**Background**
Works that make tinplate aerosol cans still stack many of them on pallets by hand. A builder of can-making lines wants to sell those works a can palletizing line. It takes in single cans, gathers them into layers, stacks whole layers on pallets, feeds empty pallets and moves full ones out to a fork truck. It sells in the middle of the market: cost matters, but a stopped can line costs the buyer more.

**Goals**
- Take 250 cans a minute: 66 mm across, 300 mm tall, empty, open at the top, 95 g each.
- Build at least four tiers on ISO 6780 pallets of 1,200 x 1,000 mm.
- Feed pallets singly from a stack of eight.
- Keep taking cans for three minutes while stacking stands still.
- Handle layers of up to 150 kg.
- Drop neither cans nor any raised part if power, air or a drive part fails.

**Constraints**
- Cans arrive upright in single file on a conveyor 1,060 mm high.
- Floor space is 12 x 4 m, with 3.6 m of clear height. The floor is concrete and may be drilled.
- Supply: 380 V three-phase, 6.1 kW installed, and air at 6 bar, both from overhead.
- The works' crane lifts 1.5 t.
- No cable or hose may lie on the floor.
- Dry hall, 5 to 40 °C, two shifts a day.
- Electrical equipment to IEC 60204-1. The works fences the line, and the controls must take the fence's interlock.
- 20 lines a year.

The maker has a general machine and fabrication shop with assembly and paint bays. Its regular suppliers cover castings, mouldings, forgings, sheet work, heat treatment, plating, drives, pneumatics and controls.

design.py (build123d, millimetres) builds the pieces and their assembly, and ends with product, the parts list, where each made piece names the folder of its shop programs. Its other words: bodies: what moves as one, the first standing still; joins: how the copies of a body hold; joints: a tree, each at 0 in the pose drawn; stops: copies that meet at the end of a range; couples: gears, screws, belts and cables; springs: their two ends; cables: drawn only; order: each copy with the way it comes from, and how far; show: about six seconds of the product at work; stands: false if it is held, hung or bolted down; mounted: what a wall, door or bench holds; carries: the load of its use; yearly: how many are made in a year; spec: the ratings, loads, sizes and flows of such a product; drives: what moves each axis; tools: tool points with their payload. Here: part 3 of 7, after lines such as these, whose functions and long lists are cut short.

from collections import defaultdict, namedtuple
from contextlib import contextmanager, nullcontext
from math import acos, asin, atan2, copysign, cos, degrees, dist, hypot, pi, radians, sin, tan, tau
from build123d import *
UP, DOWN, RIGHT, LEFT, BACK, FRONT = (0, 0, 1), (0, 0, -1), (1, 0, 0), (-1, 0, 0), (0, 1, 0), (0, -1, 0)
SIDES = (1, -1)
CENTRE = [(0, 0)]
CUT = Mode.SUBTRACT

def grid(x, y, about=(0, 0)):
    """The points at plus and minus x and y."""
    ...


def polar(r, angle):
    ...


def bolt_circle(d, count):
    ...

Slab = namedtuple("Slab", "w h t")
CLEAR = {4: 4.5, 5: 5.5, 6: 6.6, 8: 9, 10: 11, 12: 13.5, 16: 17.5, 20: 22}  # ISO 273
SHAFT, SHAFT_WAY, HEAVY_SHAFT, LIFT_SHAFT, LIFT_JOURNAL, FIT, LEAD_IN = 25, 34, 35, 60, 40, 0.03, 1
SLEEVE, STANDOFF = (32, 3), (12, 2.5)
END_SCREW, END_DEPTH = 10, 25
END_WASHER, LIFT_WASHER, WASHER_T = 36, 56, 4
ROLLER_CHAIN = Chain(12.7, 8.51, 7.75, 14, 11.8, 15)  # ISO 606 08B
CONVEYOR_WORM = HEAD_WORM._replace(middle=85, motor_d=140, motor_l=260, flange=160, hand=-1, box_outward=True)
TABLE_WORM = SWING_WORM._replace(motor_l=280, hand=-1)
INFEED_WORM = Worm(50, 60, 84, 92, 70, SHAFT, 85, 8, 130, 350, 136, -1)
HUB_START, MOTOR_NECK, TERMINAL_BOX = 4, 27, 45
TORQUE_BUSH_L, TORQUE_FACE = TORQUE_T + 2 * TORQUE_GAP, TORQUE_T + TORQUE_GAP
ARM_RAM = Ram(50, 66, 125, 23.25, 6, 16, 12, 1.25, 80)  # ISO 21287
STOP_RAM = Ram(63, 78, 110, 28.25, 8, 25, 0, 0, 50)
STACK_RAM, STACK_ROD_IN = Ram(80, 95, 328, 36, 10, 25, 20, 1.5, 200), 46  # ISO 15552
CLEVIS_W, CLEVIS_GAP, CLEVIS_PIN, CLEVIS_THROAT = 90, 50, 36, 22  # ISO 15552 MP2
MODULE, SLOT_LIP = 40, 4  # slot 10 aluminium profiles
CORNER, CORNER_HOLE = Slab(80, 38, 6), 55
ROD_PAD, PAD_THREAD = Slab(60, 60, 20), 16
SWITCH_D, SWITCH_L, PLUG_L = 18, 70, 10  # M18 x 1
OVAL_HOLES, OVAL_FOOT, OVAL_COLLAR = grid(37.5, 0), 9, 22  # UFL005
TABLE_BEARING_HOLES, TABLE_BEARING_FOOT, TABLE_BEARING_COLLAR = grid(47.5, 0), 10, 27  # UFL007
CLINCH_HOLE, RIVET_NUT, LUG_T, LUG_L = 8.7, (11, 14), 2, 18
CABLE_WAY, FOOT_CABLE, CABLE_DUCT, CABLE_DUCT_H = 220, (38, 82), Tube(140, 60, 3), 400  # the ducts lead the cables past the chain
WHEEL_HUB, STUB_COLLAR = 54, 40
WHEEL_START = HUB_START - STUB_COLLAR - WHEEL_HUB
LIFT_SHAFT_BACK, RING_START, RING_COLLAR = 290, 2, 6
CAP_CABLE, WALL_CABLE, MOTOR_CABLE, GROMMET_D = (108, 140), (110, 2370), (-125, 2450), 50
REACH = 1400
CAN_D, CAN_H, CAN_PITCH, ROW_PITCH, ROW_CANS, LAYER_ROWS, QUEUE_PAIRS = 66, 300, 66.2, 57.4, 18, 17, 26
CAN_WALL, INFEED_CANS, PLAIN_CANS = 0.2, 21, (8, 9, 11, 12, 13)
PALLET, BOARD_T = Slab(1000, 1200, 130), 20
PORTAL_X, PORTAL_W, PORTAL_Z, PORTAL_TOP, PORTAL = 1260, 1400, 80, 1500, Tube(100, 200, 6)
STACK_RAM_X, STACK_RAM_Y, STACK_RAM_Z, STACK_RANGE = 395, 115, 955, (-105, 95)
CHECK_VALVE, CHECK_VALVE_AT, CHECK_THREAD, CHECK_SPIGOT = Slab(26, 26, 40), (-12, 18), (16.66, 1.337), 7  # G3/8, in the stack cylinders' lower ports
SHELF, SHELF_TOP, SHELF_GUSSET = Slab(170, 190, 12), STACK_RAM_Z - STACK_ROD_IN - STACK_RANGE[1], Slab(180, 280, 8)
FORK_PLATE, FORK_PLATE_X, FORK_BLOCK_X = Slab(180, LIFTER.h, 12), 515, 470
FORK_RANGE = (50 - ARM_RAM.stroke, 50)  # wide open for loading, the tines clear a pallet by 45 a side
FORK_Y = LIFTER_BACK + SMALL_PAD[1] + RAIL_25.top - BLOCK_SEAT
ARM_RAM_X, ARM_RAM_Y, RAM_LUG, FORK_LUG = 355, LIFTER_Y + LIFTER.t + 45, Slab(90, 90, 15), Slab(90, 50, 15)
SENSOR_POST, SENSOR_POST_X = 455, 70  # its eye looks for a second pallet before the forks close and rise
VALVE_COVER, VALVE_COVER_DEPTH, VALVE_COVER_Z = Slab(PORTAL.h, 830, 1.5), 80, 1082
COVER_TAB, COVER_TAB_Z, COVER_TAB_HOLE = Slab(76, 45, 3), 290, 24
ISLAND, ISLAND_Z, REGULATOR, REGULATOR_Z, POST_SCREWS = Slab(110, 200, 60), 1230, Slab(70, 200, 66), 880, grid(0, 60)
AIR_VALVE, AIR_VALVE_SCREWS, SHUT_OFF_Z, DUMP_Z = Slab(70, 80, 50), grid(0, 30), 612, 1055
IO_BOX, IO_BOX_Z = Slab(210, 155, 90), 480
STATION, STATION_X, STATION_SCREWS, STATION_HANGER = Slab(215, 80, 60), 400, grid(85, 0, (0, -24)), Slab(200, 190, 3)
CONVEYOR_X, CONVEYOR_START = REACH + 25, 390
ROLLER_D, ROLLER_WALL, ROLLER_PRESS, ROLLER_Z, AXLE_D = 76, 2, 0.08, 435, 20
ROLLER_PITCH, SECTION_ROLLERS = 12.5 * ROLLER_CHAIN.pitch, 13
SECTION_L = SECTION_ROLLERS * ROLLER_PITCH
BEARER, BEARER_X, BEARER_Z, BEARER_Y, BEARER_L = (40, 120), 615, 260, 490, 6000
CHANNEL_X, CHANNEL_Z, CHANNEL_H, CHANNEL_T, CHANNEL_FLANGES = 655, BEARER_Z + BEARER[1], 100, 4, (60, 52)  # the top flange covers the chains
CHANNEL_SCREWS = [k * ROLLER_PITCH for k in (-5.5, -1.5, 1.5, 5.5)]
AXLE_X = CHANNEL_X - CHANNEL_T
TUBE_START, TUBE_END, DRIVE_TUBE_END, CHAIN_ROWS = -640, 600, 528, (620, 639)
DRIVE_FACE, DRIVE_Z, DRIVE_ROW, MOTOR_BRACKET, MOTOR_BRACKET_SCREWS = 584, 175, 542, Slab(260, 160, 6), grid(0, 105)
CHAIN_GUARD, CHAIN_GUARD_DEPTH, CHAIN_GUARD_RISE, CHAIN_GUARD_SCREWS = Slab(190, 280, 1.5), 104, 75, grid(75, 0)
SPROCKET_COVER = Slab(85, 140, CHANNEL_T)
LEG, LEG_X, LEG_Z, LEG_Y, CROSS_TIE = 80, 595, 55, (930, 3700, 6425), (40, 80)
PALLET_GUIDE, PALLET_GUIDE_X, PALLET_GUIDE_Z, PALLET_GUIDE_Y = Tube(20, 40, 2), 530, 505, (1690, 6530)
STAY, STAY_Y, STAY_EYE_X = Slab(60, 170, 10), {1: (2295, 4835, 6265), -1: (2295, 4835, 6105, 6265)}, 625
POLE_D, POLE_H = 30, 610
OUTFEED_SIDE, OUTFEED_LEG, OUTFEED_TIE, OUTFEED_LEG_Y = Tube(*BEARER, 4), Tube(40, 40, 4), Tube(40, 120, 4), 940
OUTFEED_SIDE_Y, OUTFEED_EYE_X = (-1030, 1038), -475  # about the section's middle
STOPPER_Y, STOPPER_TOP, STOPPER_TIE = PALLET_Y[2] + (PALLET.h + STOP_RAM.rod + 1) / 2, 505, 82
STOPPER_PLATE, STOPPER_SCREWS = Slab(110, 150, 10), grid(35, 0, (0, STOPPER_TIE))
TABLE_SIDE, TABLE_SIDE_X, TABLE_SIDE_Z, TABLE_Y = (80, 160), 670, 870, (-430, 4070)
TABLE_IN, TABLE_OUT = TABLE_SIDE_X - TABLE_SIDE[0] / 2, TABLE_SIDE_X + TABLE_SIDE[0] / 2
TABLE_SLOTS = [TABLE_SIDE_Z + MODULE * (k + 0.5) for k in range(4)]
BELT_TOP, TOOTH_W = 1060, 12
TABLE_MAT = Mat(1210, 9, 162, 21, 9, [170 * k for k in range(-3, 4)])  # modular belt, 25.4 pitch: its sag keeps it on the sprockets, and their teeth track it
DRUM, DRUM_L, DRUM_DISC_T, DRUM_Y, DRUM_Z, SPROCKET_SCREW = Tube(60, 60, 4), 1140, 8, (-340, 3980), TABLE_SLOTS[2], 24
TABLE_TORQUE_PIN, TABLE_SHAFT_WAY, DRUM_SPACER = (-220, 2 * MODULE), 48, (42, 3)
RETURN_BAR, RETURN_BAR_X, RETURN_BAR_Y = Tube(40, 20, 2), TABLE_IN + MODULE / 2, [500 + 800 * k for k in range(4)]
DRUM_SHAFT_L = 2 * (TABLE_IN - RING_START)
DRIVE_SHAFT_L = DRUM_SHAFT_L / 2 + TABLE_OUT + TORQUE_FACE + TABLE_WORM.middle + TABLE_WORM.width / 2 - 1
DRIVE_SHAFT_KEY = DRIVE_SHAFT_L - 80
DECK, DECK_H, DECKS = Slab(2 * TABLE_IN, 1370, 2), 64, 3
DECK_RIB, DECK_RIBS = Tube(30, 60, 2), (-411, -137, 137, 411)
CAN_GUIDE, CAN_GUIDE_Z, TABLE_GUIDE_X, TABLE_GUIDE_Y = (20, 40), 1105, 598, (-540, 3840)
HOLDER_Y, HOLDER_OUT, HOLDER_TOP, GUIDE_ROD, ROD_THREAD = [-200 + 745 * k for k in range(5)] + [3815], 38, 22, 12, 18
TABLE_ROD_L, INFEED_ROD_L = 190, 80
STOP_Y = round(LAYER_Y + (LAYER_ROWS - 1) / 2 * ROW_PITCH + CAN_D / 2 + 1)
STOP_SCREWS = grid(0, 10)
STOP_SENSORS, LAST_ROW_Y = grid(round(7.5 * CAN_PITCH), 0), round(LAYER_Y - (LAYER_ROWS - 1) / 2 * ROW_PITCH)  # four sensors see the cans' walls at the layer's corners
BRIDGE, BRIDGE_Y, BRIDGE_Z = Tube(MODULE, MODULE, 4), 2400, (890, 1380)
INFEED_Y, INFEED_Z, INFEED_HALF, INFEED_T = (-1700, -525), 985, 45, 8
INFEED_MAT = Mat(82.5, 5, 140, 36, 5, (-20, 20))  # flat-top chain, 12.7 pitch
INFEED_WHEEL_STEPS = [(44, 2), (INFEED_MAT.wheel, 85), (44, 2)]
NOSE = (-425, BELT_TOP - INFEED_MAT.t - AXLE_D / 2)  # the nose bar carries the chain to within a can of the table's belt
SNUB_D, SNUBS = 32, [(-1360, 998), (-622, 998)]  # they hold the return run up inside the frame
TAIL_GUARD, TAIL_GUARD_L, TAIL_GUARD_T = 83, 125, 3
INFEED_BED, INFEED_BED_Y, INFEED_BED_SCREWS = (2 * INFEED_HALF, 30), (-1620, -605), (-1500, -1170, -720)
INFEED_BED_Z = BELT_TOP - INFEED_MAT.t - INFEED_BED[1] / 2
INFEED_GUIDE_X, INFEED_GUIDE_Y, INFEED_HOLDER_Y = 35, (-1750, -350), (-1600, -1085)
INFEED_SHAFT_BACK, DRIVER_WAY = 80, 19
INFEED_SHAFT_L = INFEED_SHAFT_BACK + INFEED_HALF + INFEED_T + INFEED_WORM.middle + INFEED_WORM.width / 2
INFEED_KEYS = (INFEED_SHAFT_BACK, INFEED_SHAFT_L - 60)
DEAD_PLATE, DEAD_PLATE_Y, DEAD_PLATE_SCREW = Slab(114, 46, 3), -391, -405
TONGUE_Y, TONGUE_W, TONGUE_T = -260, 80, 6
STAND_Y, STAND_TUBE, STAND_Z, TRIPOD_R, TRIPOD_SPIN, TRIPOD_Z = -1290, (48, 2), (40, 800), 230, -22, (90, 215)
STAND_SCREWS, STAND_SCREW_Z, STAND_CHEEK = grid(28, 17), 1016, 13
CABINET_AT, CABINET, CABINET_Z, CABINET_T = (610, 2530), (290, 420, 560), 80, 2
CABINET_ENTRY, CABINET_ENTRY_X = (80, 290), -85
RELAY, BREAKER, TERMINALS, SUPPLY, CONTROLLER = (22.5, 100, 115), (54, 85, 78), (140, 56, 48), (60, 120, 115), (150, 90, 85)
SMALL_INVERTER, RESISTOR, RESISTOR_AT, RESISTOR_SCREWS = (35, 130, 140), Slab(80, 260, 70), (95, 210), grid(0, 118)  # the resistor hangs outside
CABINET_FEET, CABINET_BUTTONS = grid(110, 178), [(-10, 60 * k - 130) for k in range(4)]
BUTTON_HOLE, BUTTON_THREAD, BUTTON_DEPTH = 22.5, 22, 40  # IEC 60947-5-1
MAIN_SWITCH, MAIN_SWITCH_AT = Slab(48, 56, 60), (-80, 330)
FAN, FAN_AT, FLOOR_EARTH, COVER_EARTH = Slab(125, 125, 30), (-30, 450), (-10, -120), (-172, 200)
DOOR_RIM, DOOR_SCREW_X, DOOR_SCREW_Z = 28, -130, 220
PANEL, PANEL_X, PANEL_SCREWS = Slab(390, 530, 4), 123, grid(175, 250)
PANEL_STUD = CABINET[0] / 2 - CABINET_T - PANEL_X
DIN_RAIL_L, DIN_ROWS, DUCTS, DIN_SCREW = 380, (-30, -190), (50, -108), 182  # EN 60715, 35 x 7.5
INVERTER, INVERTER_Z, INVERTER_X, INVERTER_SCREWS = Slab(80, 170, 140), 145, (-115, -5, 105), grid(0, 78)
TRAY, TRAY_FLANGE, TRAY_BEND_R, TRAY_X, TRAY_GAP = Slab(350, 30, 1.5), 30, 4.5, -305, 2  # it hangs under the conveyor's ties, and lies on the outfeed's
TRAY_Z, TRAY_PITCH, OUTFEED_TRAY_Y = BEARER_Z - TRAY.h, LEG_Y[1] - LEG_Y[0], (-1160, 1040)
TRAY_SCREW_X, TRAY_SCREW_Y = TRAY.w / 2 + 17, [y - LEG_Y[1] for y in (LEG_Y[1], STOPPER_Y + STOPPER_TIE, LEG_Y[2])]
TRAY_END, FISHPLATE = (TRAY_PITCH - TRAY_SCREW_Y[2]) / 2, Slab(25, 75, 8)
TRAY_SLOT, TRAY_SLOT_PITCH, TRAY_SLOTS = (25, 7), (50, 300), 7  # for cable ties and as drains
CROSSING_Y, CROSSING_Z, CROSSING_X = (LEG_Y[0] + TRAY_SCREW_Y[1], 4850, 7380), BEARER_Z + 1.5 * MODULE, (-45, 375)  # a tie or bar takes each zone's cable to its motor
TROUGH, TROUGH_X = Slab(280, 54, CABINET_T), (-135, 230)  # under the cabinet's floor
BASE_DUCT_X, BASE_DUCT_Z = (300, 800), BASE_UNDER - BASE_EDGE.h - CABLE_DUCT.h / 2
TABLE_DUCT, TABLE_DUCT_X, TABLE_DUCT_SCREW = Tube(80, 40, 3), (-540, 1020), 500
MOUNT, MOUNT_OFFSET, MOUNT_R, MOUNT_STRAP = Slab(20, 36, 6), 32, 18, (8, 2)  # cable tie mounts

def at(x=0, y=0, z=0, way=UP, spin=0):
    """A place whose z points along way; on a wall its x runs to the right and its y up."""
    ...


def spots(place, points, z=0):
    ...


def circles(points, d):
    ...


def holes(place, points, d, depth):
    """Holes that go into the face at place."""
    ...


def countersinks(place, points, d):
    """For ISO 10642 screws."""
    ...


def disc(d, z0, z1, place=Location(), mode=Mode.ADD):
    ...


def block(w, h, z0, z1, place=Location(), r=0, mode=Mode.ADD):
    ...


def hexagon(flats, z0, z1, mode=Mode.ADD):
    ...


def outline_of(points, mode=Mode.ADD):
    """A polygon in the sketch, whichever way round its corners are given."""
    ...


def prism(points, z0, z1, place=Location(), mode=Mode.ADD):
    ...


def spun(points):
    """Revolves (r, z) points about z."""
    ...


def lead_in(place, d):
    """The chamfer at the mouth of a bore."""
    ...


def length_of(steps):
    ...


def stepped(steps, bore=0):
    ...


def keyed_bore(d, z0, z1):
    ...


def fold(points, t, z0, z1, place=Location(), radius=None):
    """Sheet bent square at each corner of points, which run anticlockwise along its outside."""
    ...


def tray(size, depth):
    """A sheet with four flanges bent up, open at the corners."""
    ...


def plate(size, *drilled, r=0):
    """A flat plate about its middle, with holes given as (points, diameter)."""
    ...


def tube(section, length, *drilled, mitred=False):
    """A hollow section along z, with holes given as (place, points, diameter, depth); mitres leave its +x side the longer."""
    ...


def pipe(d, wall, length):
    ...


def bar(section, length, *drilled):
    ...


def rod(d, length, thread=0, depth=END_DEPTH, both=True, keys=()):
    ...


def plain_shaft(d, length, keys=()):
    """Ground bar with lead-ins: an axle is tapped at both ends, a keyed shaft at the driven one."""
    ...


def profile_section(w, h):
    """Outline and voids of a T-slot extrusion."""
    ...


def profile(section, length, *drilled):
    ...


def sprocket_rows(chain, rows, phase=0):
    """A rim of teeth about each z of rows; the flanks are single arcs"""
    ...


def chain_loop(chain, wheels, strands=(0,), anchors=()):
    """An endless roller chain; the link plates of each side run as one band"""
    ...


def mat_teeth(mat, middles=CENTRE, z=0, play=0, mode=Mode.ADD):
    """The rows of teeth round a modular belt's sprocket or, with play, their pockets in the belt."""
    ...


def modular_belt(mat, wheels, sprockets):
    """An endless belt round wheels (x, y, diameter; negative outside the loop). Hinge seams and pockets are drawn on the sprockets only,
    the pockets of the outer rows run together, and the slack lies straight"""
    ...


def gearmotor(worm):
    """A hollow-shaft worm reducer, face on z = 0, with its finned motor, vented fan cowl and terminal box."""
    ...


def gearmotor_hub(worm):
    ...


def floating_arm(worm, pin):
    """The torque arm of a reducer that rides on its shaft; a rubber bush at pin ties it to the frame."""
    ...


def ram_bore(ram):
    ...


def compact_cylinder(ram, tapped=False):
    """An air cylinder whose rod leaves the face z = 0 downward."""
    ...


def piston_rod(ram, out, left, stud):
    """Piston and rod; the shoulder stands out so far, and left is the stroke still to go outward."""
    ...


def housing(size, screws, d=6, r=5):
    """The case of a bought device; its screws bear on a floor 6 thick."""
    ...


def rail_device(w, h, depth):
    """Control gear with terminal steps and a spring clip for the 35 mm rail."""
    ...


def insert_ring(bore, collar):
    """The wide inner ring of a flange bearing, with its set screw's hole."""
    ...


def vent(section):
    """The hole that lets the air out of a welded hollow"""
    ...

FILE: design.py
def make_fork_lug():
    return plate(FORK_LUG, ([(ARM_RAM_Y - FORK_Y + FORK_LUG.w / 2, 0)], ARM_RAM.thread))


def make_fork_cylinder():
    return compact_cylinder(ARM_RAM)


FORK_ROD_OUT = FORK_PLATE_X - FORK_PLATE.w / 2 + 10 - ARM_RAM_X


def make_fork_piston_rod():
    return piston_rod(ARM_RAM, FORK_ROD_OUT, -FORK_RANGE[0], 16)


STACK_PORT = at(CHECK_VALVE_AT[0], STACK_RAM.side / 2, CHECK_VALVE_AT[1], BACK)


def make_stack_cylinder():
    side, length = STACK_RAM.side, STACK_RAM.length
    with BuildPart() as part:
        block(side - 6, side - 6, 0, length, r=14)
        for z in (0, length - 36):
            block(side, side, z, z + 36, r=6)
        for z in (50, length - 80):
            block(8, 12, z, z + 30, at(side / 2), r=2)  # reed switches
        holes(at(way=DOWN), grid(STACK_RAM.holes, STACK_RAM.holes), 14, 5)
        holes(STACK_PORT, CENTRE, CHECK_THREAD[0], 12)
        block(CLEVIS_W, 34, length, length + CLEVIS_PIN + 17, r=4)
        block(CLEVIS_GAP, 34, length + CLEVIS_PIN - CLEVIS_THROAT, length + CLEVIS_PIN + 17, mode=CUT)
        holes(at(CLEVIS_W / 2, 0, length + CLEVIS_PIN, RIGHT), CENTRE, 16.1, CLEVIS_W)
        ram_bore(STACK_RAM)
    return part.part


def make_stack_piston_rod():
    return piston_rod(STACK_RAM, STACK_RAM_Z - SHELF_TOP, -STACK_RANGE[0], 40)


def make_check_valve():
    """Its throttle screw, hose sockets and hand vent are not drawn"""
    with BuildPart() as part:
        block(CHECK_VALVE.w, CHECK_VALVE.h, 0, CHECK_VALVE.t, r=4)
        disc(CHECK_THREAD[0], -CHECK_SPIGOT, 0)
    return part.part


def make_sensor_post():
    return profile((MODULE, MODULE), SENSOR_POST, (at(z=SENSOR_POST), CENTRE, 8, 22))


def make_valve_cover():
    with BuildPart() as part:
        tray(VALVE_COVER, VALVE_COVER_DEPTH)
        block(120, 2 * VALVE_COVER.t, VALVE_COVER_DEPTH - 45, VALVE_COVER_DEPTH, at(0, -VALVE_COVER.h / 2), mode=CUT)  # hose ways
        block(2 * VALVE_COVER.t, 150, VALVE_COVER_DEPTH - 25, VALVE_COVER_DEPTH, at(-VALVE_COVER.w / 2, ISLAND_Z - VALVE_COVER_Z), mode=CUT)
    return part.part


def make_cover_tab():
    return plate(COVER_TAB, ([(-COVER_TAB_HOLE, 0)], 7.5), r=5)


def make_valve_island():
    with BuildPart() as part:
        housing(ISLAND._replace(t=25), POST_SCREWS)
        for y in (-30, 0, 30):
            block(ISLAND.w, 26, 25, ISLAND.t, at(0, y), r=3)
    return part.part


def make_air_regulator():
    with BuildPart() as part:
        disc(50, 0, REGULATOR.t)
        housing(REGULATOR._replace(t=50), POST_SCREWS, r=20)
    return part.part


def make_shut_off_valve():
    """Its knob, which takes a padlock, is drawn fixed in its open position"""
    with BuildPart() as part:
        disc(40, 0, AIR_VALVE.t + 12)
        block(44, 10, 0, AIR_VALVE.t + 28, r=3)
        housing(AIR_VALVE, AIR_VALVE_SCREWS)
    return part.part


def make_dump_valve():
    with BuildPart() as part:
        block(30, 36, 0, AIR_VALVE.t + 20, r=3)
        housing(AIR_VALVE, AIR_VALVE_SCREWS)
    return part.part


def make_remote_io_box():
    with BuildPart() as part:
        housing(IO_BOX, POST_SCREWS)
        block(IO_BOX.w - 40, IO_BOX.h - 55, IO_BOX.t - 8, IO_BOX.t, r=4, mode=CUT)
        with Locations((0, 0, IO_BOX.t - 5)), GridLocations(38, 44, 4, 2):
            Cylinder(8, 8)
    return part.part


def make_station_hanger():
    w, h, t = STATION_HANGER
    with BuildPart() as part:
        fold([(h, PORTAL.w / 2 + t + 1), (-t, PORTAL.w / 2 + t + 1), (-t, -STATION.h / 2)], t, -w / 2, w / 2, at(way=RIGHT))
        holes(at(0, -t, 0, FRONT), STATION_SCREWS, CLEAR[6], t)
    return part.part


STATION_STOP = (-72, 8)


def make_button_station():
    with BuildPart() as part:
        housing(STATION, STATION_SCREWS, r=12)
        holes(at(z=STATION.t), [STATION_STOP], BUTTON_THREAD, BUTTON_DEPTH + 5)
        with Locations((22, STATION_STOP[1], STATION.t)), GridLocations(34, 0, 4, 1):
            Cylinder(12, 20)
    return part.part


def make_stop_button():
    with BuildPart() as part:
        spun([(0, -BUTTON_DEPTH), (BUTTON_THREAD / 2, -BUTTON_DEPTH), (BUTTON_THREAD / 2, 0), (15, 0), (15, 16), (20, 18), (20, 26), (12, 32), (0, 32)])
    return part.part


# ======== Roller conveyor
def make_corner_bracket():
    leg, width, t = CORNER
    with BuildPart() as part:
        prism([(0, 0), (leg, 0), (leg, t), (t, leg), (0, leg)], -width / 2, width / 2, at(way=FRONT))
        block(leg, width - 8, t, leg, at(leg / 2 + t), mode=CUT)
        holes(at(CORNER_HOLE, 0, t), CENTRE, CLEAR[8], t)
        holes(at(t, 0, CORNER_HOLE, RIGHT), CENTRE, CLEAR[8], t)
    return part.part


def make_conveyor_bearer():
    return profile(BEARER, BEARER_L)


def profile_leg(top):
    return profile((LEG, LEG), top - LEG_Z, (at(way=DOWN), CENTRE, PAD_THREAD, 55))


def make_conveyor_leg():
    return profile_leg(BEARER_Z)


def make_conveyor_tie():
    return profile(CROSS_TIE, 2 * BEARER_X - BEARER[0])


def make_roller_channel():
    """Along y, its web's outside on x = 0."""
    axles = [((k - SECTION_ROLLERS // 2) * ROLLER_PITCH, ROLLER_Z - CHANNEL_Z) for k in range(SECTION_ROLLERS)]
    with BuildPart() as part:
        fold([(-CHANNEL_FLANGES[0], 0), (0, 0), (0, CHANNEL_H), (-CHANNEL_FLANGES[1], CHANNEL_H)], CHANNEL_T, 1 - SECTION_L / 2, SECTION_L / 2 - 1, at(way=FRONT))
        holes(at(way=RIGHT), axles, CLEAR[END_SCREW], CHANNEL_T)
        holes(at(z=CHANNEL_H), [(BEARER_X - CHANNEL_X, y) for y in CHANNEL_SCREWS], CLEAR[8], CHANNEL_H)  # the key passes through the top flange
    return part.part


def make_sprocket_cover():
    return plate(SPROCKET_COVER, r=3)


def make_roller_tube():
    return pipe(ROLLER_D, ROLLER_WALL, TUBE_END - TUBE_START)


def make_drive_roller_tube():
    return pipe(ROLLER_D, ROLLER_WALL, DRIVE_TUBE_END - TUBE_START)


def make_roller_axle():
    return rod(AXLE_D, 2 * AXLE_X, END_SCREW)


def roller_end(tube_end, rows=()):
    """A roller's bearing cartridge: its knurled spigot goes into the tube at z = 0. The tube is swaged onto it; this is drawn as a plain grip"""
    with BuildPart() as part:
        disc(ROLLER_D - 2 * ROLLER_WALL + ROLLER_PRESS, -20, 0)
        disc(ROLLER_D, 0, 3)
        disc(42, 3, AXLE_X - tube_end - 0.5)
        if rows:
            sprocket_rows(ROLLER_CHAIN, [x - tube_end for x in rows])
        Hole(AXLE_D / 2 + FIT)
        lead_in(at(z=AXLE_X - tube_end - 0.5), AXLE_D)
    return part.part


def make_roller_bearing_cap():
    return roller_end(-TUBE_START)


def make_roller_sprocket_head():
    return roller_end(TUBE_END, CHAIN_ROWS)


def make_drive_roller_head():
    return roller_end(DRIVE_TUBE_END, (DRIVE_ROW, *CHAIN_ROWS))


def make_roller_chain():
    return chain_loop(ROLLER_CHAIN, [(0, 0, 1), (ROLLER_PITCH, 0, 1)])


def make_drive_chain():
    return chain_loop(ROLLER_CHAIN, [(0, 0, 1), (0, DRIVE_Z - ROLLER_Z, 1)])


def make_drive_sprocket():
    with BuildPart() as part:
        disc(45, 0, WHEEL_HUB)
        sprocket_rows(ROLLER_CHAIN, [DRIVE_ROW - DRIVE_FACE - WHEEL_START], -90)
        keyed_bore(SHAFT, 0, WHEEL_HUB)
    return part.part


def make_conveyor_gearmotor():
    return gearmotor(CONVEYOR_WORM)


def make_conveyor_gearmotor_hub():
    return gearmotor_hub(CONVEYOR_WORM)


def make_motor_bracket():
    """Hangs under the bearer, where washers take up a worn chain; the reducer's face lies on x = 0, its axis on z = 0."""
    w, h, t = MOTOR_BRACKET
    top = BEARER_Z - DRIVE_Z
    with BuildPart() as part:
        fold([(55, top), (-t, top), (-t, top - h)], t, -w / 2, w / 2, at(way=FRONT))
        holes(at(way=RIGHT), CENTRE, 40, t)
        holes(at(way=RIGHT), bolt_circle(CONVEYOR_WORM.pcd, 4), CLEAR[8], t)
        holes(at(BEARER_X - DRIVE_FACE, 0, top), MOTOR_BRACKET_SCREWS, CLEAR[8], t)
        holes(at(way=RIGHT), CHAIN_GUARD_SCREWS, 6, t)
    return part.part


def make_chain_guard():
    with BuildPart() as part:
        tray(CHAIN_GUARD, CHAIN_GUARD_DEPTH - 2)
        block(88, 2 * CHAIN_GUARD.t, CHAIN_GUARD_DEPTH / 2, CHAIN_GUARD_DEPTH, at(0, CHAIN_GUARD.h / 2), mode=CUT)
        holes(at(0, -CHAIN_GUARD_RISE, CHAIN_GUARD.t), CHAIN_GUARD_SCREWS, 7.5, CHAIN_GUARD.t)
    return part.part


def make_chain_guard_standoff():
    return pipe(*STANDOFF, CHAIN_GUARD_DEPTH - CHAIN_GUARD.t)


def make_pallet_stop_plate():
    with BuildPart() as part:
        with BuildSketch():
            with Locations((0, 30)):
                RectangleRounded(STOPPER_PLATE.w, STOPPER_PLATE.h, 8)
            circles(CENTRE, STOP_RAM.rod + 5)
            circles(grid(STOP_RAM.holes, STOP_RAM.holes) + STOPPER_SCREWS, CLEAR[8])
        extrude(amount=STOPPER_PLATE.t)
    return part.part


def make_pallet_stop_cylinder():
    return compact_cylinder(STOP_RAM, tapped=True)


def make_pallet_stop_piston_rod():
    return piston_rod(STOP_RAM, STOPPER_TOP - BEARER_Z - CROSS_TIE[1], 0, 0)


def guide_x(side):
    """The pallet guides stand evenly about the head's station."""
    return REACH - CONVEYOR_X + side * PALLET_GUIDE_X

def guide_stay(side):
    """Reaches from under the bearer, at its origin, round the channel to the pallet guide."""
    out, top = CHANNEL_X - BEARER_X + STAY.t + 4, PALLET_GUIDE_Z - BEARER_Z
    with BuildPart() as part:
        fold([(-20, -STAY.t), (out, -STAY.t), (out, top), (side * guide_x(side) - BEARER_X - PALLET_GUIDE.w / 2 + 1, top)], STAY.t, -STAY.w / 2, STAY.w / 2, at(way=FRONT))
        holes(at(), grid(0, 16), CLEAR[8], STAY.t)
        holes(at(side * guide_x(side) - BEARER_X, 0, top), CENTRE, 6, STAY.t)
        holes(at(STAY_EYE_X - BEARER_X, 0, top), CENTRE, 8, STAY.t)
    return part.part


def make_near_guide_stay():
    return guide_stay(1)


def make_far_guide_stay():
    return guide_stay(-1)


def pallet_guide(side):
    start, end = PALLET_GUIDE_Y
    walls = [(at(0, way[1] * PALLET_GUIDE.h / 2, -start, way), [(0, y) for y in STAY_Y[side]], d, PALLET_GUIDE.wall) for way, d in ((BACK, 11), (FRONT, 7))]
    return tube(PALLET_GUIDE, end - start, *walls)  # the screws' heads pass the top wall and bear on the lower


def make_near_pallet_guide():
    return pallet_guide(1)


def make_far_pallet_guide():
    return pallet_guide(-1)


def make_sensor_pole():
    return rod(POLE_D, POLE_H, 8, 22)


def make_pole_stud():
    with BuildPart() as part:
        disc(8, -25, 0)
    return part.part


def make_outfeed_side():
    (_, h, wall), (start, end) = OUTFEED_SIDE, OUTFEED_SIDE_Y
    return tube(OUTFEED_SIDE, end - start, (at(0, h / 2, -start, BACK), [(0, y) for y in CHANNEL_SCREWS], RIVET_NUT[0], wall),
                (at(0, -h / 2, -start, FRONT), MOTOR_BRACKET_SCREWS, RIVET_NUT[0], wall))


def make_outfeed_stop_post():
    return tube(OUTFEED_LEG, PALLET_GUIDE_Z + 10 - BEARER_Z)


def make_outfeed_stop_bar():
    half = BEARER_X - OUTFEED_LEG.w / 2
    return tube(OUTFEED_LEG, 2 * half, (at(OUTFEED_LEG.w / 2, 0, half + OUTFEED_EYE_X, RIGHT), CENTRE, SWITCH_D, OUTFEED_LEG.w))


def make_outfeed_leg():
    return tube(OUTFEED_LEG, BEARER_Z - PORTAL_Z)


def make_outfeed_tie():
    half = BEARER_X - OUTFEED_LEG.w / 2
    return tube(OUTFEED_TIE, 2 * half, vent(OUTFEED_TIE), (at(0, OUTFEED_TIE.h / 2, half + TRAY_X, BACK), CENTRE, RIVET_NUT[0], OUTFEED_TIE.wall))


# ======== Accumulation table
def make_table_side():
    return profile(TABLE_SIDE, TABLE_Y[1] - TABLE_Y[0])


def make_table_drive_side():
    return profile(TABLE_SIDE, TABLE_Y[1] - TABLE_Y[0], (at(TABLE_SIDE[0] / 2, MODULE / 2, DRUM_Y[1] - TABLE_Y[0], RIGHT), CENTRE, TABLE_SHAFT_WAY, TABLE_SIDE[0]))


def make_profile_end_cap():
    with BuildPart() as part:
        block(*TABLE_SIDE, 0, 4, r=3)
        for void in profile_section(*TABLE_SIDE)[1][-2:]:
            prism(void, -10, 0)
    return part.part


def make_table_leg():
    return profile_leg(TABLE_SIDE_Z)


def make_table_tie():
    return profile((LEG, LEG), 2 * TABLE_IN)


DECK_SCREWS = grid(500, 0) + CENTRE


def make_table_deck():
    with BuildPart() as part:
        tray(DECK, DECK_H)
        holes(at(DECK.w / 2, 0, BELT_TOP - TABLE_MAT.t - TABLE_SLOTS[3], RIGHT), DECK_SCREWS, CLEAR[8], DECK.w)
    return part.part


def make_deck_rib():
    return tube(DECK_RIB, DECK.w - 5 * DECK.t)


def make_drum_shell():
    return tube(DRUM, DRUM_L, vent(DRUM))


def make_drum_disc():
    return plate(Slab(DRUM.w, DRUM.h, DRUM_DISC_T), (CENTRE, HEAVY_SHAFT + 0.3), r=2 * DRUM.wall)


def make_table_sprocket():
    with BuildPart() as part:
        Cylinder(TABLE_MAT.wheel / 2, 24)
        mat_teeth(TABLE_MAT._replace(rows=[0]))
        disc(100, 0, SPROCKET_SCREW + 8)
        block(DRUM.w + 0.6, DRUM.h + 0.6, -12, SPROCKET_SCREW + 8, at(0, 0.3), r=4, mode=CUT)  # its screw takes up the play
        holes(at(0, 50, SPROCKET_SCREW, BACK), CENTRE, 6, 20)
    return part.part


def make_tail_drum_shaft():
    return rod(HEAVY_SHAFT, DRUM_SHAFT_L)


def make_drive_drum_shaft():
    return rod(HEAVY_SHAFT, DRIVE_SHAFT_L, END_SCREW, both=False, keys=[DRIVE_SHAFT_KEY])


def oval_housing(bore, bolts, foot, collar):
    with BuildPart() as part:
        with BuildSketch():
            SlotOverall(dist(*bolts) + 23, 26)
            circles(bolts, CLEAR[8])
        extrude(amount=foot)
        disc(bore + 31, 0, collar - RING_COLLAR)
        Hole(bore / 2 + 8.05)
    return part.part


def make_table_bearing_housing():
    return oval_housing(HEAVY_SHAFT, TABLE_BEARING_HOLES, TABLE_BEARING_FOOT, TABLE_BEARING_COLLAR)


def make_table_bearing_ring():
    return insert_ring(HEAVY_SHAFT, TABLE_BEARING_COLLAR)


def make_flange_bearing_housing():
    return oval_housing(SHAFT, OVAL_HOLES, OVAL_FOOT, OVAL_COLLAR)


def make_flange_bearing_ring():
    return insert_ring(SHAFT, OVAL_COLLAR)


def make_drum_spacer():
    return pipe(*DRUM_SPACER, TABLE_SIDE[0] + RING_START + TORQUE_FACE + HUB_START)


def make_table_gearmotor():
    return gearmotor(TABLE_WORM)


def make_table_gearmotor_hub():
    return gearmotor_hub(TABLE_WORM)


def make_table_torque_arm():
    return floating_arm(TABLE_WORM, TABLE_TORQUE_PIN)


def make_return_bar():
    under, points = at(0, -RETURN_BAR.h / 2, TABLE_SIDE_X, FRONT), grid(0, RETURN_BAR_X)
    return tube(RETURN_BAR, 2 * TABLE_SIDE_X, (under, points, CLEAR[8], RETURN_BAR.h), (under, points, 15, RETURN_BAR.wall))


def make_table_belt():
    shafts = [(y, DRUM_Z) for y in DRUM_Y]
    return modular_belt(TABLE_MAT, [(*p, TABLE_MAT.wheel) for p in shafts], shafts)


HOLDER_RISE = CAN_GUIDE_Z - TABLE_SLOTS[3]


def make_guide_holder():
    """Screwed to a wall at its origin; the rod passes along z."""
    top = HOLDER_RISE + HOLDER_TOP
    with BuildPart() as part:
        prism([(-28, 0), (18, 0), (50, HOLDER_OUT - 16), (top, HOLDER_OUT - 16), (top, HOLDER_OUT + 16), (25, HOLDER_OUT + 16), (-28, 22)], -22, 22, at(way=RIGHT))
        holes(at(z=60), CENTRE, CLEAR[8], 60)
        holes(at(z=60), CENTRE, 18, 54)
        holes(at(0, HOLDER_RISE, 60), CENTRE, GUIDE_ROD + 0.1, 60)
        holes(at(0, top, HOLDER_OUT, BACK), CENTRE, 8, HOLDER_TOP)
    return part.part


def make_clamp_knob():
    with BuildPart() as part:
        with BuildSketch():
            Circle(20)
            circles(bolt_circle(46, 5), 14)
        extrude(amount=14)
        disc(8, -20, 0)
    return part.part


def make_table_guide_rod():
    with BuildPart() as part:
        stepped([(GUIDE_ROD, TABLE_ROD_L)])
    return part.part


def make_infeed_guide_rod():
    with BuildPart() as part:
        stepped([(GUIDE_ROD, INFEED_ROD_L)])
    return part.part


def guide_taps(span, holders):
    return at(CAN_GUIDE[0] / 2, 0, -span[0], RIGHT), [(0, y) for y in holders], GUIDE_ROD, CAN_GUIDE[0]


def make_table_guide():
    """The cans slide on a polyethylene wear tape, which is not drawn"""
    stop = at(CAN_GUIDE[0] / 2, 0, STOP_Y + CAN_GUIDE[0] / 2 - TABLE_GUIDE_Y[0], RIGHT, 90), STOP_SCREWS, CLEAR[8], CAN_GUIDE[0]
    sensor = at(CAN_GUIDE[0] / 2, 0, LAST_ROW_Y - TABLE_GUIDE_Y[0], RIGHT), CENTRE, SWITCH_D, CAN_GUIDE[0]
    return bar(CAN_GUIDE, TABLE_GUIDE_Y[1] - TABLE_GUIDE_Y[0], guide_taps(TABLE_GUIDE_Y, HOLDER_Y), stop, sensor)


def make_infeed_guide():
    return bar(CAN_GUIDE, INFEED_GUIDE_Y[1] - INFEED_GUIDE_Y[0], guide_taps(INFEED_GUIDE_Y, INFEED_HOLDER_Y))


def make_end_stop_bar():
    sensors = at(CAN_GUIDE[0] / 2, 0, TABLE_GUIDE_X, RIGHT, 90), STOP_SENSORS, SWITCH_D, CAN_GUIDE[0]
    return bar(CAN_GUIDE, 2 * TABLE_GUIDE_X, sensors, *[(end, STOP_SCREWS, 8, 14) for end in (at(way=DOWN), at(z=2 * TABLE_GUIDE_X))])


BRIDGE_SCREWS = [(0, z) for z in TABLE_SLOTS[1::2]]


def make_bridge_post():
    length = BRIDGE_Z[1] - BRIDGE_Z[0]
    return profile((MODULE, MODULE), length, (at(z=length), CENTRE, 8, 22), (at(MODULE / 2, 0, -BRIDGE_Z[0], RIGHT), BRIDGE_SCREWS, CLEAR[8], MODULE))


def make_bridge_beam():
    top, posts = at(0, MODULE / 2, TABLE_OUT + MODULE, BACK, 90), grid(TABLE_OUT + MODULE / 2, 0)
    return tube(BRIDGE, 2 * (TABLE_OUT + MODULE), (top, posts, CLEAR[8], MODULE), (top, posts, 14, BRIDGE.wall))


# ======== Infeed
def infeed_side(*drilled, sunk=()):
    """A side plate in y and z, about the head wheel's axis."""
    tail, top, foot = INFEED_Y[0] - INFEED_Y[1], BELT_TOP - DEAD_PLATE.t - INFEED_Z, TABLE_SIDE_Z - INFEED_Z
    cheek = [(tail - 90, top), (tail - 90, -90), (tail + 130, -90), (tail + 190, 0)]  # shuts in the tail wheel's nip
    beak = [(85, 15), (112, 50), (140, 69), (140, top)]  # reaches over the table's belt
    with BuildPart() as part:
        with BuildSketch():
            outline_of([*cheek, (-150, 0), (-60, foot), (60, foot), (85, -40), *beak])
            circles(CENTRE, SHAFT_WAY)
            with Locations((-INFEED_Y[1], -INFEED_Z)):
                circles([(INFEED_Y[0], INFEED_Z), NOSE, *SNUBS], CLEAR[END_SCREW])
                circles([(y, INFEED_BED_Z) for y in INFEED_BED_SCREWS], CLEAR[8])
                circles([(y, TABLE_SLOTS[3]) for y in INFEED_HOLDER_Y] + [(STAND_Y + y, STAND_SCREW_Z + z) for y, z in STAND_SCREWS], 8)
            for points, d in drilled:
                circles(points, d)
        extrude(amount=INFEED_T)
        holes(at(DEAD_PLATE_SCREW - INFEED_Y[1], top, INFEED_T / 2, BACK), CENTRE, 4, 7)
        if sunk:
            countersinks(at(way=DOWN), sunk, 8)
    return part.part


def make_infeed_drive_side():
    return infeed_side(sunk=bolt_circle(INFEED_WORM.pcd, 4))


def make_infeed_bearing_side():
    return infeed_side((bolt_circle(INFEED_WORM.pcd, 4), DRIVER_WAY), (OVAL_HOLES, 8))


def make_dead_plate():
    return plate(DEAD_PLATE, (grid(INFEED_HALF + INFEED_T / 2, 0, (0, DEAD_PLATE_SCREW - DEAD_PLATE_Y)), 5), r=3)


def make_infeed_tail_guard():
    with BuildPart() as part:
        fold([(-TAIL_GUARD, 60), (-TAIL_GUARD, -TAIL_GUARD), (TAIL_GUARD_L, -TAIL_GUARD)], TAIL_GUARD_T, -INFEED_HALF, INFEED_HALF)
    return part.part


def make_infeed_tongue():
    reach = TONGUE_Y - INFEED_Y[1] + 70
    with BuildPart() as part:
        with BuildSketch():
            RectangleRounded(2 * TABLE_SIDE_X, TONGUE_W, 8)
            with Locations((0, -reach / 2)):
                Rectangle(2 * (INFEED_HALF + 15), reach)
            circles(grid(TABLE_IN + MODULE / 2, 20), CLEAR[8])
        extrude(amount=TONGUE_T)
    return part.part


def make_infeed_bed():
    start, end = INFEED_BED_Y
    return bar(INFEED_BED, end - start, *[(at(way[0] * INFEED_HALF, 0, -start, way), [(0, y) for y in INFEED_BED_SCREWS], 8, 24) for way in (RIGHT, LEFT)])


def make_infeed_drive_wheel():
    with BuildPart() as part:
        stepped(INFEED_WHEEL_STEPS)
        mat_teeth(INFEED_MAT, z=length_of(INFEED_WHEEL_STEPS) / 2)
        keyed_bore(SHAFT, 0, length_of(INFEED_WHEEL_STEPS))
        holes(at(way=DOWN), bolt_circle(INFEED_WORM.pcd, 4), DRIVER_WAY, length_of(INFEED_WHEEL_STEPS))
    return part.part


def make_infeed_tail_wheel():
    with BuildPart() as part:
        stepped(INFEED_WHEEL_STEPS, AXLE_D + 0.2)
    return part.part


def make_infeed_shaft():
    return plain_shaft(SHAFT, INFEED_SHAFT_L, INFEED_KEYS)


def make_infeed_spacer():
    return pipe(*SLEEVE, INFEED_HALF + INFEED_T + HUB_START - length_of(INFEED_WHEEL_STEPS) / 2)


def make_infeed_axle():
    return plain_shaft(AXLE_D, 2 * INFEED_HALF)


def make_snub_bar():
    return plain_shaft(SNUB_D, 2 * INFEED_HALF)


def make_infeed_belt():
    tail, head = [(y, INFEED_Z, INFEED_MAT.wheel) for y in INFEED_Y]
    return modular_belt(INFEED_MAT, [tail, *[(*p, -SNUB_D) for p in SNUBS], head, (*NOSE, AXLE_D)], [head[:2]])


def make_infeed_gearmotor():
    return gearmotor(INFEED_WORM)


def make_infeed_gearmotor_hub():
    return gearmotor_hub(INFEED_WORM)


TRIPOD_FEET = [polar(TRIPOD_R, k * tau / 3) for k in range(3)]


def make_tripod():
    low, high = TRIPOD_Z
    with BuildPart() as part:
        for k, foot in enumerate(TRIPOD_FEET):
            with BuildSketch(Plane(Rot(0, 0, 120 * k) * at(way=FRONT))):
                with BuildLine():
                    ThreePointArc((20, high - 20), (0.6 * TRIPOD_R, high - 35), (TRIPOD_R, low + 50))
                    Line((TRIPOD_R, low + 50), (TRIPOD_R, low + 10))
                    ThreePointArc((TRIPOD_R, low + 10), (0.6 * TRIPOD_R, high - 82), (20, high - 80))
                    Line((20, high - 80), (20, high - 20))
                make_face()
            extrude(amount=15, both=True)
            disc(38, low - 10, low + 52, at(*foot))
        disc(STAND_TUBE[0] + 20, high - 90, high)
        disc(STAND_TUBE[0] + 0.1, 0, high, mode=CUT)
        holes(at(z=low - 10, way=DOWN), TRIPOD_FEET, PAD_THREAD, 40)
        holes(at(0, STAND_TUBE[0] / 2 + 10, high - 10, BACK), CENTRE, 6, 12)
    return part.part


def make_stand_tube():
    return pipe(*STAND_TUBE, STAND_Z[1] - STAND_Z[0])


def make_stand_head():
    """Its socket's floor, on the tube's end, is z = 0. Its cheeks and their bolts are drawn in one with it"""
    inside, rise = INFEED_HALF + INFEED_T, STAND_SCREW_Z - STAND_Z[1]
    outside = inside + STAND_CHEEK
    with BuildPart() as part:
        block(2 * outside, 90, 25, rise + 34, r=6)
        block(2 * inside, 90, 45, rise + 34, mode=CUT)
        disc(STAND_TUBE[0] + 20, -70, 25)
        prism([(outside - 6, 25), (6 - outside, 25), (-30, -35), (30, -35)], -4, 4, at(way=FRONT))
        with Locations(*[p for way in (RIGHT, LEFT) for p in spots(at(way[0] * outside, 0, 60, way), grid(STAND_SCREWS[-1][0], 0))]):
            Cylinder(7, 8)
        disc(STAND_TUBE[0] + 0.1, -70, 0, mode=CUT)
        holes(at(outside, 0, rise, RIGHT), STAND_SCREWS, CLEAR[8], 2 * outside)
        holes(at(0, STAND_TUBE[0] / 2 + 10, -40, BACK), CENTRE, 6, 12)
    return part.part


# ======== Control cabinet
def make_cabinet_shell():
    x, y, height = CABINET[0] / 2, CABINET[1] / 2, CABINET[2]
    with BuildPart() as part:
        fold([(-x, -y), (x, -y), (x, y), (-x, y)], CABINET_T, 0, height)
        holes(at(DOOR_SCREW_X, -y, height / 2, FRONT), grid(0, DOOR_SCREW_Z), CLINCH_HOLE, 2 * y)
        holes(at(RESISTOR_AT[0], y, RESISTOR_AT[1], BACK), RESISTOR_SCREWS, CLINCH_HOLE, CABINET_T)
        holes(at(0, -y, 0, FRONT), [MAIN_SWITCH_AT], BUTTON_HOLE, CABINET_T)
        block(FAN.w, FAN.h, -CABINET_T, 0, at(FAN_AT[0], y, FAN_AT[1], BACK), r=4, mode=CUT)
    return part.part


def make_cabinet_floor():
    with BuildPart() as part:
        with BuildSketch():
            RectangleRounded(*CABINET[:2], 2 * CABINET_T)
            circles(CABINET_FEET, CLEAR[20])
            circles([FLOOR_EARTH], 6)
            with Locations((CABINET_ENTRY_X, 0)):
                RectangleRounded(*CABINET_ENTRY, 8, mode=CUT)
        extrude(amount=3 * CABINET_T)
    return part.part


def make_cabinet_roof():
    return plate(Slab(*CABINET[:2], CABINET_T), (CABINET_BUTTONS, BUTTON_HOLE), r=4)


def make_cabinet_cover():
    y, height = CABINET[1] / 2 + CABINET_T, CABINET[2]
    with BuildPart() as part:
        fold([(DOOR_RIM, y), (-2 * CABINET_T, y), (-2 * CABINET_T, -y), (DOOR_RIM, -y)], CABINET_T, 0, height)
        holes(at(DOOR_SCREW_X + CABINET[0] / 2, -y, height / 2, FRONT), grid(0, DOOR_SCREW_Z), 7.5, 2 * y)
        with BuildSketch(Plane(at(z=height / 2, way=LEFT))):  # vents
            with GridLocations(160, 400, 2, 2), GridLocations(0, 16, 1, 4):
                SlotOverall(120, 6)
        extrude(amount=2 * CABINET_T, mode=CUT)
    return part.part


def make_panel_stud():
    return pipe(14, 4, PANEL_STUD)


def make_mounting_panel():
    rails = [p for z in DIN_ROWS for p in grid(DIN_SCREW, 0, (0, z))]
    inverters = [(x, INVERTER_Z + z) for x in INVERTER_X for _, z in INVERTER_SCREWS]
    return plate(PANEL, (PANEL_SCREWS, 7.5), (rails + inverters, 4), r=5)


def make_din_rail():
    half = [(13.5, 0), (13.5, 6.5), (17.5, 6.5), (17.5, 7.5), (12.5, 7.5), (12.5, 1)]
    with BuildPart() as part:
        prism(half + [(-y, z) for y, z in half[::-1]], -DIN_RAIL_L / 2, DIN_RAIL_L / 2, at(way=RIGHT))
        holes(at(z=1), grid(DIN_SCREW, 0), CLEAR[4], 1)
    return part.part


def inverter():
    width, height, depth = INVERTER
    with BuildPart() as part:
        block(width, height, 0, 4, r=3)
        block(width, height - 28, 4, depth, r=3)
        with Locations((0, 0, 22)), GridLocations(12, 0, 5, 1):
            Box(6, height, 28, mode=CUT)
        block(width - 24, 50, depth, depth + 4, at(0, 30), r=3)
        holes(at(z=4), INVERTER_SCREWS, CLEAR[4], 4)
    return part.part


def make_lift_inverter():
    return inverter()


def make_axis_inverter():
    return inverter()


def make_braking_resistor():
    with BuildPart() as part:
        housing(RESISTOR, RESISTOR_SCREWS)
        with Locations((0, 0, RESISTOR.t)), GridLocations(0, 20, 1, 10):
            Box(RESISTOR.w - 20, 6, 8, mode=CUT)
    return part.part


def make_plc():
    return rail_device(*CONTROLLER)


def make_power_supply():
    return rail_device(*SUPPLY)


def make_safety_relay():
    return rail_device(*RELAY)


def make_main_breaker():
    return rail_device(*BREAKER)


def make_speed_monitor():
    return rail_device(*RELAY)


def make_conveyor_inverter():
    return rail_device(*SMALL_INVERTER)


def make_terminal_strip():
    return rail_device(*TERMINALS)


def make_main_switch():
    with BuildPart() as part:
        block(MAIN_SWITCH.w, MAIN_SWITCH.h, -MAIN_SWITCH.t, 0, r=4)
        holes(at(), CENTRE, BUTTON_THREAD, 20)
    return part.part


def make_main_switch_handle():
    """Drawn fixed in its on position"""
    with BuildPart() as part:
        disc(BUTTON_THREAD, -18, 0)
        disc(48, 0, 10)
        block(12, 56, 10, 30, r=4)
    return part.part


def make_filter_fan():
    with BuildPart() as part:
        block(FAN.w, FAN.h, -FAN.t, 0, r=4)
        block(FAN.w + 24, FAN.h + 24, 0, 6, r=6)
        disc(FAN.w - 8, -FAN.t, 0, mode=CUT)
        with GridLocations(0, 10, 1, 6):
            Box(60, 6, 12, mode=CUT)
    return part.part


def make_cable_entry():
    w, h = CABINET_ENTRY
    with BuildPart() as part:
        block(w, h, -3 * CABINET_T, 0, r=8)
        block(w + 12, h + 12, 0, 10, r=12)
        block(w - 8, h - 8, -3 * CABINET_T, 10, r=4, mode=CUT)
    return part.part


def make_push_button():
    with BuildPart() as part:
        spun([(0, -BUTTON_DEPTH), (BUTTON_THREAD / 2, -BUTTON_DEPTH), (BUTTON_THREAD / 2, 0), (15, 0), (15, 14), (11, 16), (11, 30), (0, 30)])
    return part.part


def make_button_nut():
    with BuildPart() as part:
        hexagon(27, 0, 6)
        Hole(BUTTON_THREAD / 2)
    return part.part


# ======== Cable ways: the edge trim on the mouths of ducts and trough, and where cables cross a tray's rim, is not drawn
def cable_tray(start, end, screws):
    """A hat section along y, its underside on z = 0."""
    w, h, t, lying = TRAY.w / 2, TRAY.h, TRAY.t, at(way=FRONT)
    with BuildPart() as part:
        fold([(-w, h / 2), (-w, 0), (w, 0), (w, h / 2)], t, -end, -start, lying, TRAY_BEND_R)
        fold([(w + TRAY_FLANGE, h), (w - t, h), (w - t, h / 2)], t, -end, -start, lying, TRAY_BEND_R)
        fold([(t - w, h / 2), (t - w, h), (-w - TRAY_FLANGE, h)], t, -end, -start, lying, TRAY_BEND_R)
        with BuildSketch():
            with Locations((0, (start + end) / 2)), GridLocations(*TRAY_SLOT_PITCH, TRAY_SLOTS, round((end - start) / TRAY_SLOT_PITCH[1])):
                SlotOverall(*TRAY_SLOT, rotation=90)
        extrude(amount=t, mode=CUT)
        holes(at(z=h), screws, CLEAR[8], h)
    return part.part


def make_conveyor_cable_tray():
    over = TRAY_END - TRAY_GAP / 2
    return cable_tray(-over, TRAY_SCREW_Y[2] + over, [(s * TRAY_SCREW_X, y) for s in SIDES for y in TRAY_SCREW_Y])


def make_outfeed_cable_tray():
    return cable_tray(*OUTFEED_TRAY_Y, grid(0, OUTFEED_LEG_Y))


def make_tray_fishplate():
    return plate(FISHPLATE, ([(0, TRAY_END)], CLEAR[8]), ([(0, -TRAY_END)], 8), r=3)


def make_outfeed_cable_bar():
    half = BEARER_X - OUTFEED_SIDE.w / 2
    return tube(OUTFEED_LEG, 2 * half, (at(OUTFEED_LEG.w / 2, 0, half, RIGHT), [(0, x) for x in CROSSING_X], RIVET_NUT[0], OUTFEED_LEG.wall))


def make_cabinet_cable_trough():
    """Its rims lie on z = 0."""
    w, h = TROUGH.w / 2, TROUGH.h
    with BuildPart() as part:
        fold([(-w, 0), (-w, -h), (w, -h), (w, 0)], TROUGH.t, *TROUGH_X, at(way=RIGHT))
    return part.part


def make_base_cable_duct():
    return tube(CABLE_DUCT, BASE_DUCT_X[1] - BASE_DUCT_X[0])


def make_table_cable_duct():
    """Its screws' heads pass the front wall and bear on the rear one; the near leg's leads leave through the top."""
    (w, h, wall), (start, end) = TABLE_DUCT, TABLE_DUCT_X
    front, points = at(-w / 2, 0, -start, LEFT), grid(0, TABLE_DUCT_SCREW)
    return tube(TABLE_DUCT, end - start, (front, points, CLEAR[8], w), (front, points, 15, wall), (at(0, h / 2, TABLE_IN - MOUNT_R - start, BACK), CENTRE, GROMMET_D, wall))


def make_cable_tie_mount():
    """The cables run along x, beside its screw; the tie is drawn as wide as the largest bundle"""
    (width, t), loop = MOUNT_STRAP, at(0, -MOUNT_OFFSET, MOUNT_R, RIGHT)
    with BuildPart() as part:
        block(MOUNT.w, MOUNT.h, 0, MOUNT.t, at(0, (MOUNT.w - MOUNT.h) / 2), r=3)
        disc(2 * MOUNT_R, -width / 2, width / 2, loop)
        disc(2 * (MOUNT_R - t), -MOUNT.w, MOUNT.w, loop, CUT)
        holes(at(z=MOUNT.t), CENTRE, CLEAR[8], MOUNT.t)
    return part.part


# ======== The work: cans and pallets
def make_printed_can():
    with BuildPart() as part:
        disc(CAN_D, 0, CAN_H)
        disc(CAN_D - 2 * CAN_WALL, CAN_WALL, CAN_H, mode=CUT)
    return part.part


def nested_rows(rows):
    """Rows toward -y, long and short in turn, without the long rows' last can."""
    return [((k - (ROW_CANS - 1 - row % 2) / 2) * CAN_PITCH, -row * ROW_PITCH) for row in rows for k in range(ROW_CANS - 1)]


def edge_cans(rows):
    return [((ROW_CANS - 1) / 2 * CAN_PITCH, -row * ROW_PITCH) for row in rows]


ROW_PAIR, QUEUE_EDGE = nested_rows((1, 2)), edge_cans(range(2, 2 * QUEUE_PAIRS + 1, 2))
LAYER, LAYER_EDGE = nested_rows(range(LAYER_ROWS)), edge_cans(range(0, LAYER_ROWS, 2))


def cans(points):
    can = make_printed_can().solid()
    return Compound([Pos(x, y) * can for x, y in points])


def make_can_rows():
    return cans(ROW_PAIR)


def make_queue_edge():
    return cans(QUEUE_EDGE)


def make_can_layer():
    return cans(LAYER)


def make_layer_edge():
    return cans(LAYER_EDGE)


def pallet_feet(top):
    """Three skids and nine blocks."""
    with Locations((0, 0, BOARD_T / 2)), GridLocations(PALLET.w / 2 - 50, 0, 3, 1):
        Box(100, PALLET.h, BOARD_T)
    with Locations((0, 0, top / 2)), GridLocations(PALLET.w / 2 - 50, PALLET.h / 2 - 60, 3, 3):
        Box(100, 120, top)


def make_wooden_pallet():
    with BuildPart() as part:
        pallet_feet(PALLET.t - 2 * BOARD_T)
        with Locations((0, 0, PALLET.t - 1.5 * BOARD_T)), GridLocations(0, PALLET.h / 2 - 60, 1, 3):
            Box(PALLET.w, 120, BOARD_T)
        with Locations((0, 0, PALLET.t - BOARD_T / 2)), GridLocations((PALLET.w - 90) / 7, 0, 8, 1):
            Box(90, PALLET.h, BOARD_T)
    return part.part


def make_plastic_pallet():
    with BuildPart() as part:
        with BuildSketch(Plane.XY.offset(PALLET.t - BOARD_T)):
            Rectangle(PALLET.w, PALLET.h)
            with GridLocations(120, 116, 8, 10):
                Rectangle(90, 86, mode=CUT)
        extrude(amount=BOARD_T)
        pallet_feet(PALLET.t - BOARD_T)
    return part.part


# ======== Assembly: where each copy lies, what it moves with, how it is joined and how it goes in
def xyz(vector):
    return [round(v, 4) for v in vector]


def z_of(place):
    return Plane(place).z_dir

class Plan:
    """Gathers the copies in the order in which they are fitted."""

    def __init__(self):
        self.places, self.bodies = defaultdict(list), defaultdict(list)
        self.order, self.joins, self.joints, self.couples, self.drives = [], [], [], [], []
        self.stops, self.springs, self.cables, self.mounted = [], [], [], []
        self.body, self.frame, self.earths, self.mounts = "base", Location(), {}, {}

    def point(self, place):
        return xyz((self.frame * place).position)

    def copy(self, piece, place, body=None):
        self.places[piece].append(self.frame * place)
        name = f"{piece}-{len(self.places[piece])}"
        self.bodies[body or self.body].append(name)
        return name

    def put(self, piece, *places, way=None, travel=250, body=None, how=None, together=False, **joins):
        """Fits copies, each along its own z unless way or how says otherwise; joins name what each is joined to."""
        names = []
        for place in places:
            name = self.copy(piece, place, body)
            step = how or {"from": xyz(way or z_of(place)), "travel": travel}
            if together and names and self.order[-1].get("from") == step.get("from"):
                self.order[-1]["put"].append(name)
            else:
                self.order.append({"put": [name], **step})
            self.joins += [[name, other, kind] for kind, others in joins.items() for other in others]
            names.append(name)
        return names

    def pair(self, kind, these, those):
        self.joins += [[a, b, kind] for a, b in zip(these, those)]

    def unit(self, fixed, moving, place, body, way=None, travel=250):
        """Fits both parts of a bought unit."""
        names = [self.copy(fixed, place), self.copy(moving, place, body)]
        self.order.append({"put": names, "from": xyz(way or z_of(place)), "travel": travel})
        return names

    def screws(self, size, place, points=CENTRE, z=0, kind="Screw"):
        return self.put(f"{kind} {size}", *spots(place, points, z), travel=int(size.split("x")[1]) + 2, together=True)

    def set_screw(self, place, bore, z, body=None):
        self.put("Set screw", place * at(0, bore / 2 + 8, z, BACK), travel=20, body=body)

    def end_screws(self, *places):
        self.put("Shaft end screw, thread lock", *places, travel=END_DEPTH + 2, together=True)

    def end_washer(self, place, piece="End washer"):
        washer = self.put(piece, place, travel=30)
        self.end_screws(place * Pos(0, 0, WASHER_T))
        return washer

    def hammer_nuts(self, seats):
        """Each drops into a slot that runs along its seat's x, and is turned across it."""
        for seat in seats:
            out = xyz(z_of(seat))
            self.put("Hammer nut", seat * Pos(0, 0, -SLOT_LIP), how={"from": out, "travel": 20, "turn": {"at": self.point(seat), "axis": out, "angle": 90}})

    @contextmanager
    def in_slots(self, seats, size="M8x16", grip=6, kind="Screw"):
        """What is fitted inside is screwed to hammer nuts."""
        self.hammer_nuts(seats)
        yield
        self.put(f"{kind} {size}", *[seat * Pos(0, 0, grip) for seat in seats], travel=grip + 70, together=True)

    def slot_mount(self, piece, place, seats, size="M8x16", grip=6, way=None, travel=30):
        with self.in_slots(seats, size, grip):
            self.put(piece, place, way=way, travel=travel)

    def rivet_nuts(self, places, into):
        self.put("Rivet nut", *places, travel=20, together=True, crimp=into)

    def corner(self, origin, along, up):
        place = Plane(origin, along, up).location
        self.slot_mount("Corner bracket", place, [place * at(CORNER_HOLE), place * at(0, 0, CORNER_HOLE, RIGHT, 90)], way=Vector(along) + Vector(up))

    def feet(self, points):
        self.mounted += self.put("Levelling foot", *spots(at(), points), way=DOWN, travel=60, together=True)

    def joint(self, name, kind, place, on=None, moves=None, **more):
        self.joints.append({"name": name, "type": kind, "on": on or self.body, "moves": moves or name, "at": self.point(place), "axis": xyz(z_of(place)), **more})

    def couple(self, follows, drive, between, **more):
        self.couples.append({"follows": follows, "drive": drive, "between": between, **more})

    def drive(self, joint, by, rated, peak, speed, brake=False):
        self.drives.append({"joint": joint, "by": by, "rated": rated, "peak": peak, "speed": speed, "brake": brake})

    @contextmanager
    def on(self, body):
        before, self.body = self.body, body
        yield
        self.body = before

    @contextmanager
    def aside(self, name, way=UP, travel=400, how=None):
        """What is fitted inside is built aside, and goes in as one."""
        before, self.order = self.order, []
        yield
        self.order = before + [{"group": name, "steps": self.order}, {"put": ["@" + name], **(how or {"from": xyz(way), "travel": travel})}]


plan = Plan()
put, screws, unit = plan.put, plan.screws, plan.unit
WOUND = {"in_place": "wound"}  # chains and belts are laid on open, and closed by their link or lacing


def across(side):
    return RIGHT if side > 0 else LEFT


def fit_earth(name, place, screw="M6x8"):
    """An earth wire's terminal under a screw of its own."""
    put("Large earth lug" if screw.startswith("M8") else "Earth lug", place, travel=10)
    screws(screw, place, z=LUG_T)
    plan.earths[name] = [tuple(plan.point(place * Pos(LUG_L + out, 0, 3))) for out in (0, 20)]


def fit_slot_earth(name, place):
    plan.hammer_nuts([place])
    fit_earth(name, place, "M8x12")


def fit_mounts(name, seats):
    """A straight row of cable tie mounts, from the cabinet's end on."""
    put("Cable tie mount", *seats, travel=20, together=True)
    put("Screw M8x16", *[seat * Pos(0, 0, MOUNT.t) for seat in seats], travel=20, together=True)
    plan.mounts[name] = [plan.frame * seat for seat in seats]


def fit_slot_mounts(name, seats):
    plan.hammer_nuts(seats)
    fit_mounts(name, seats)
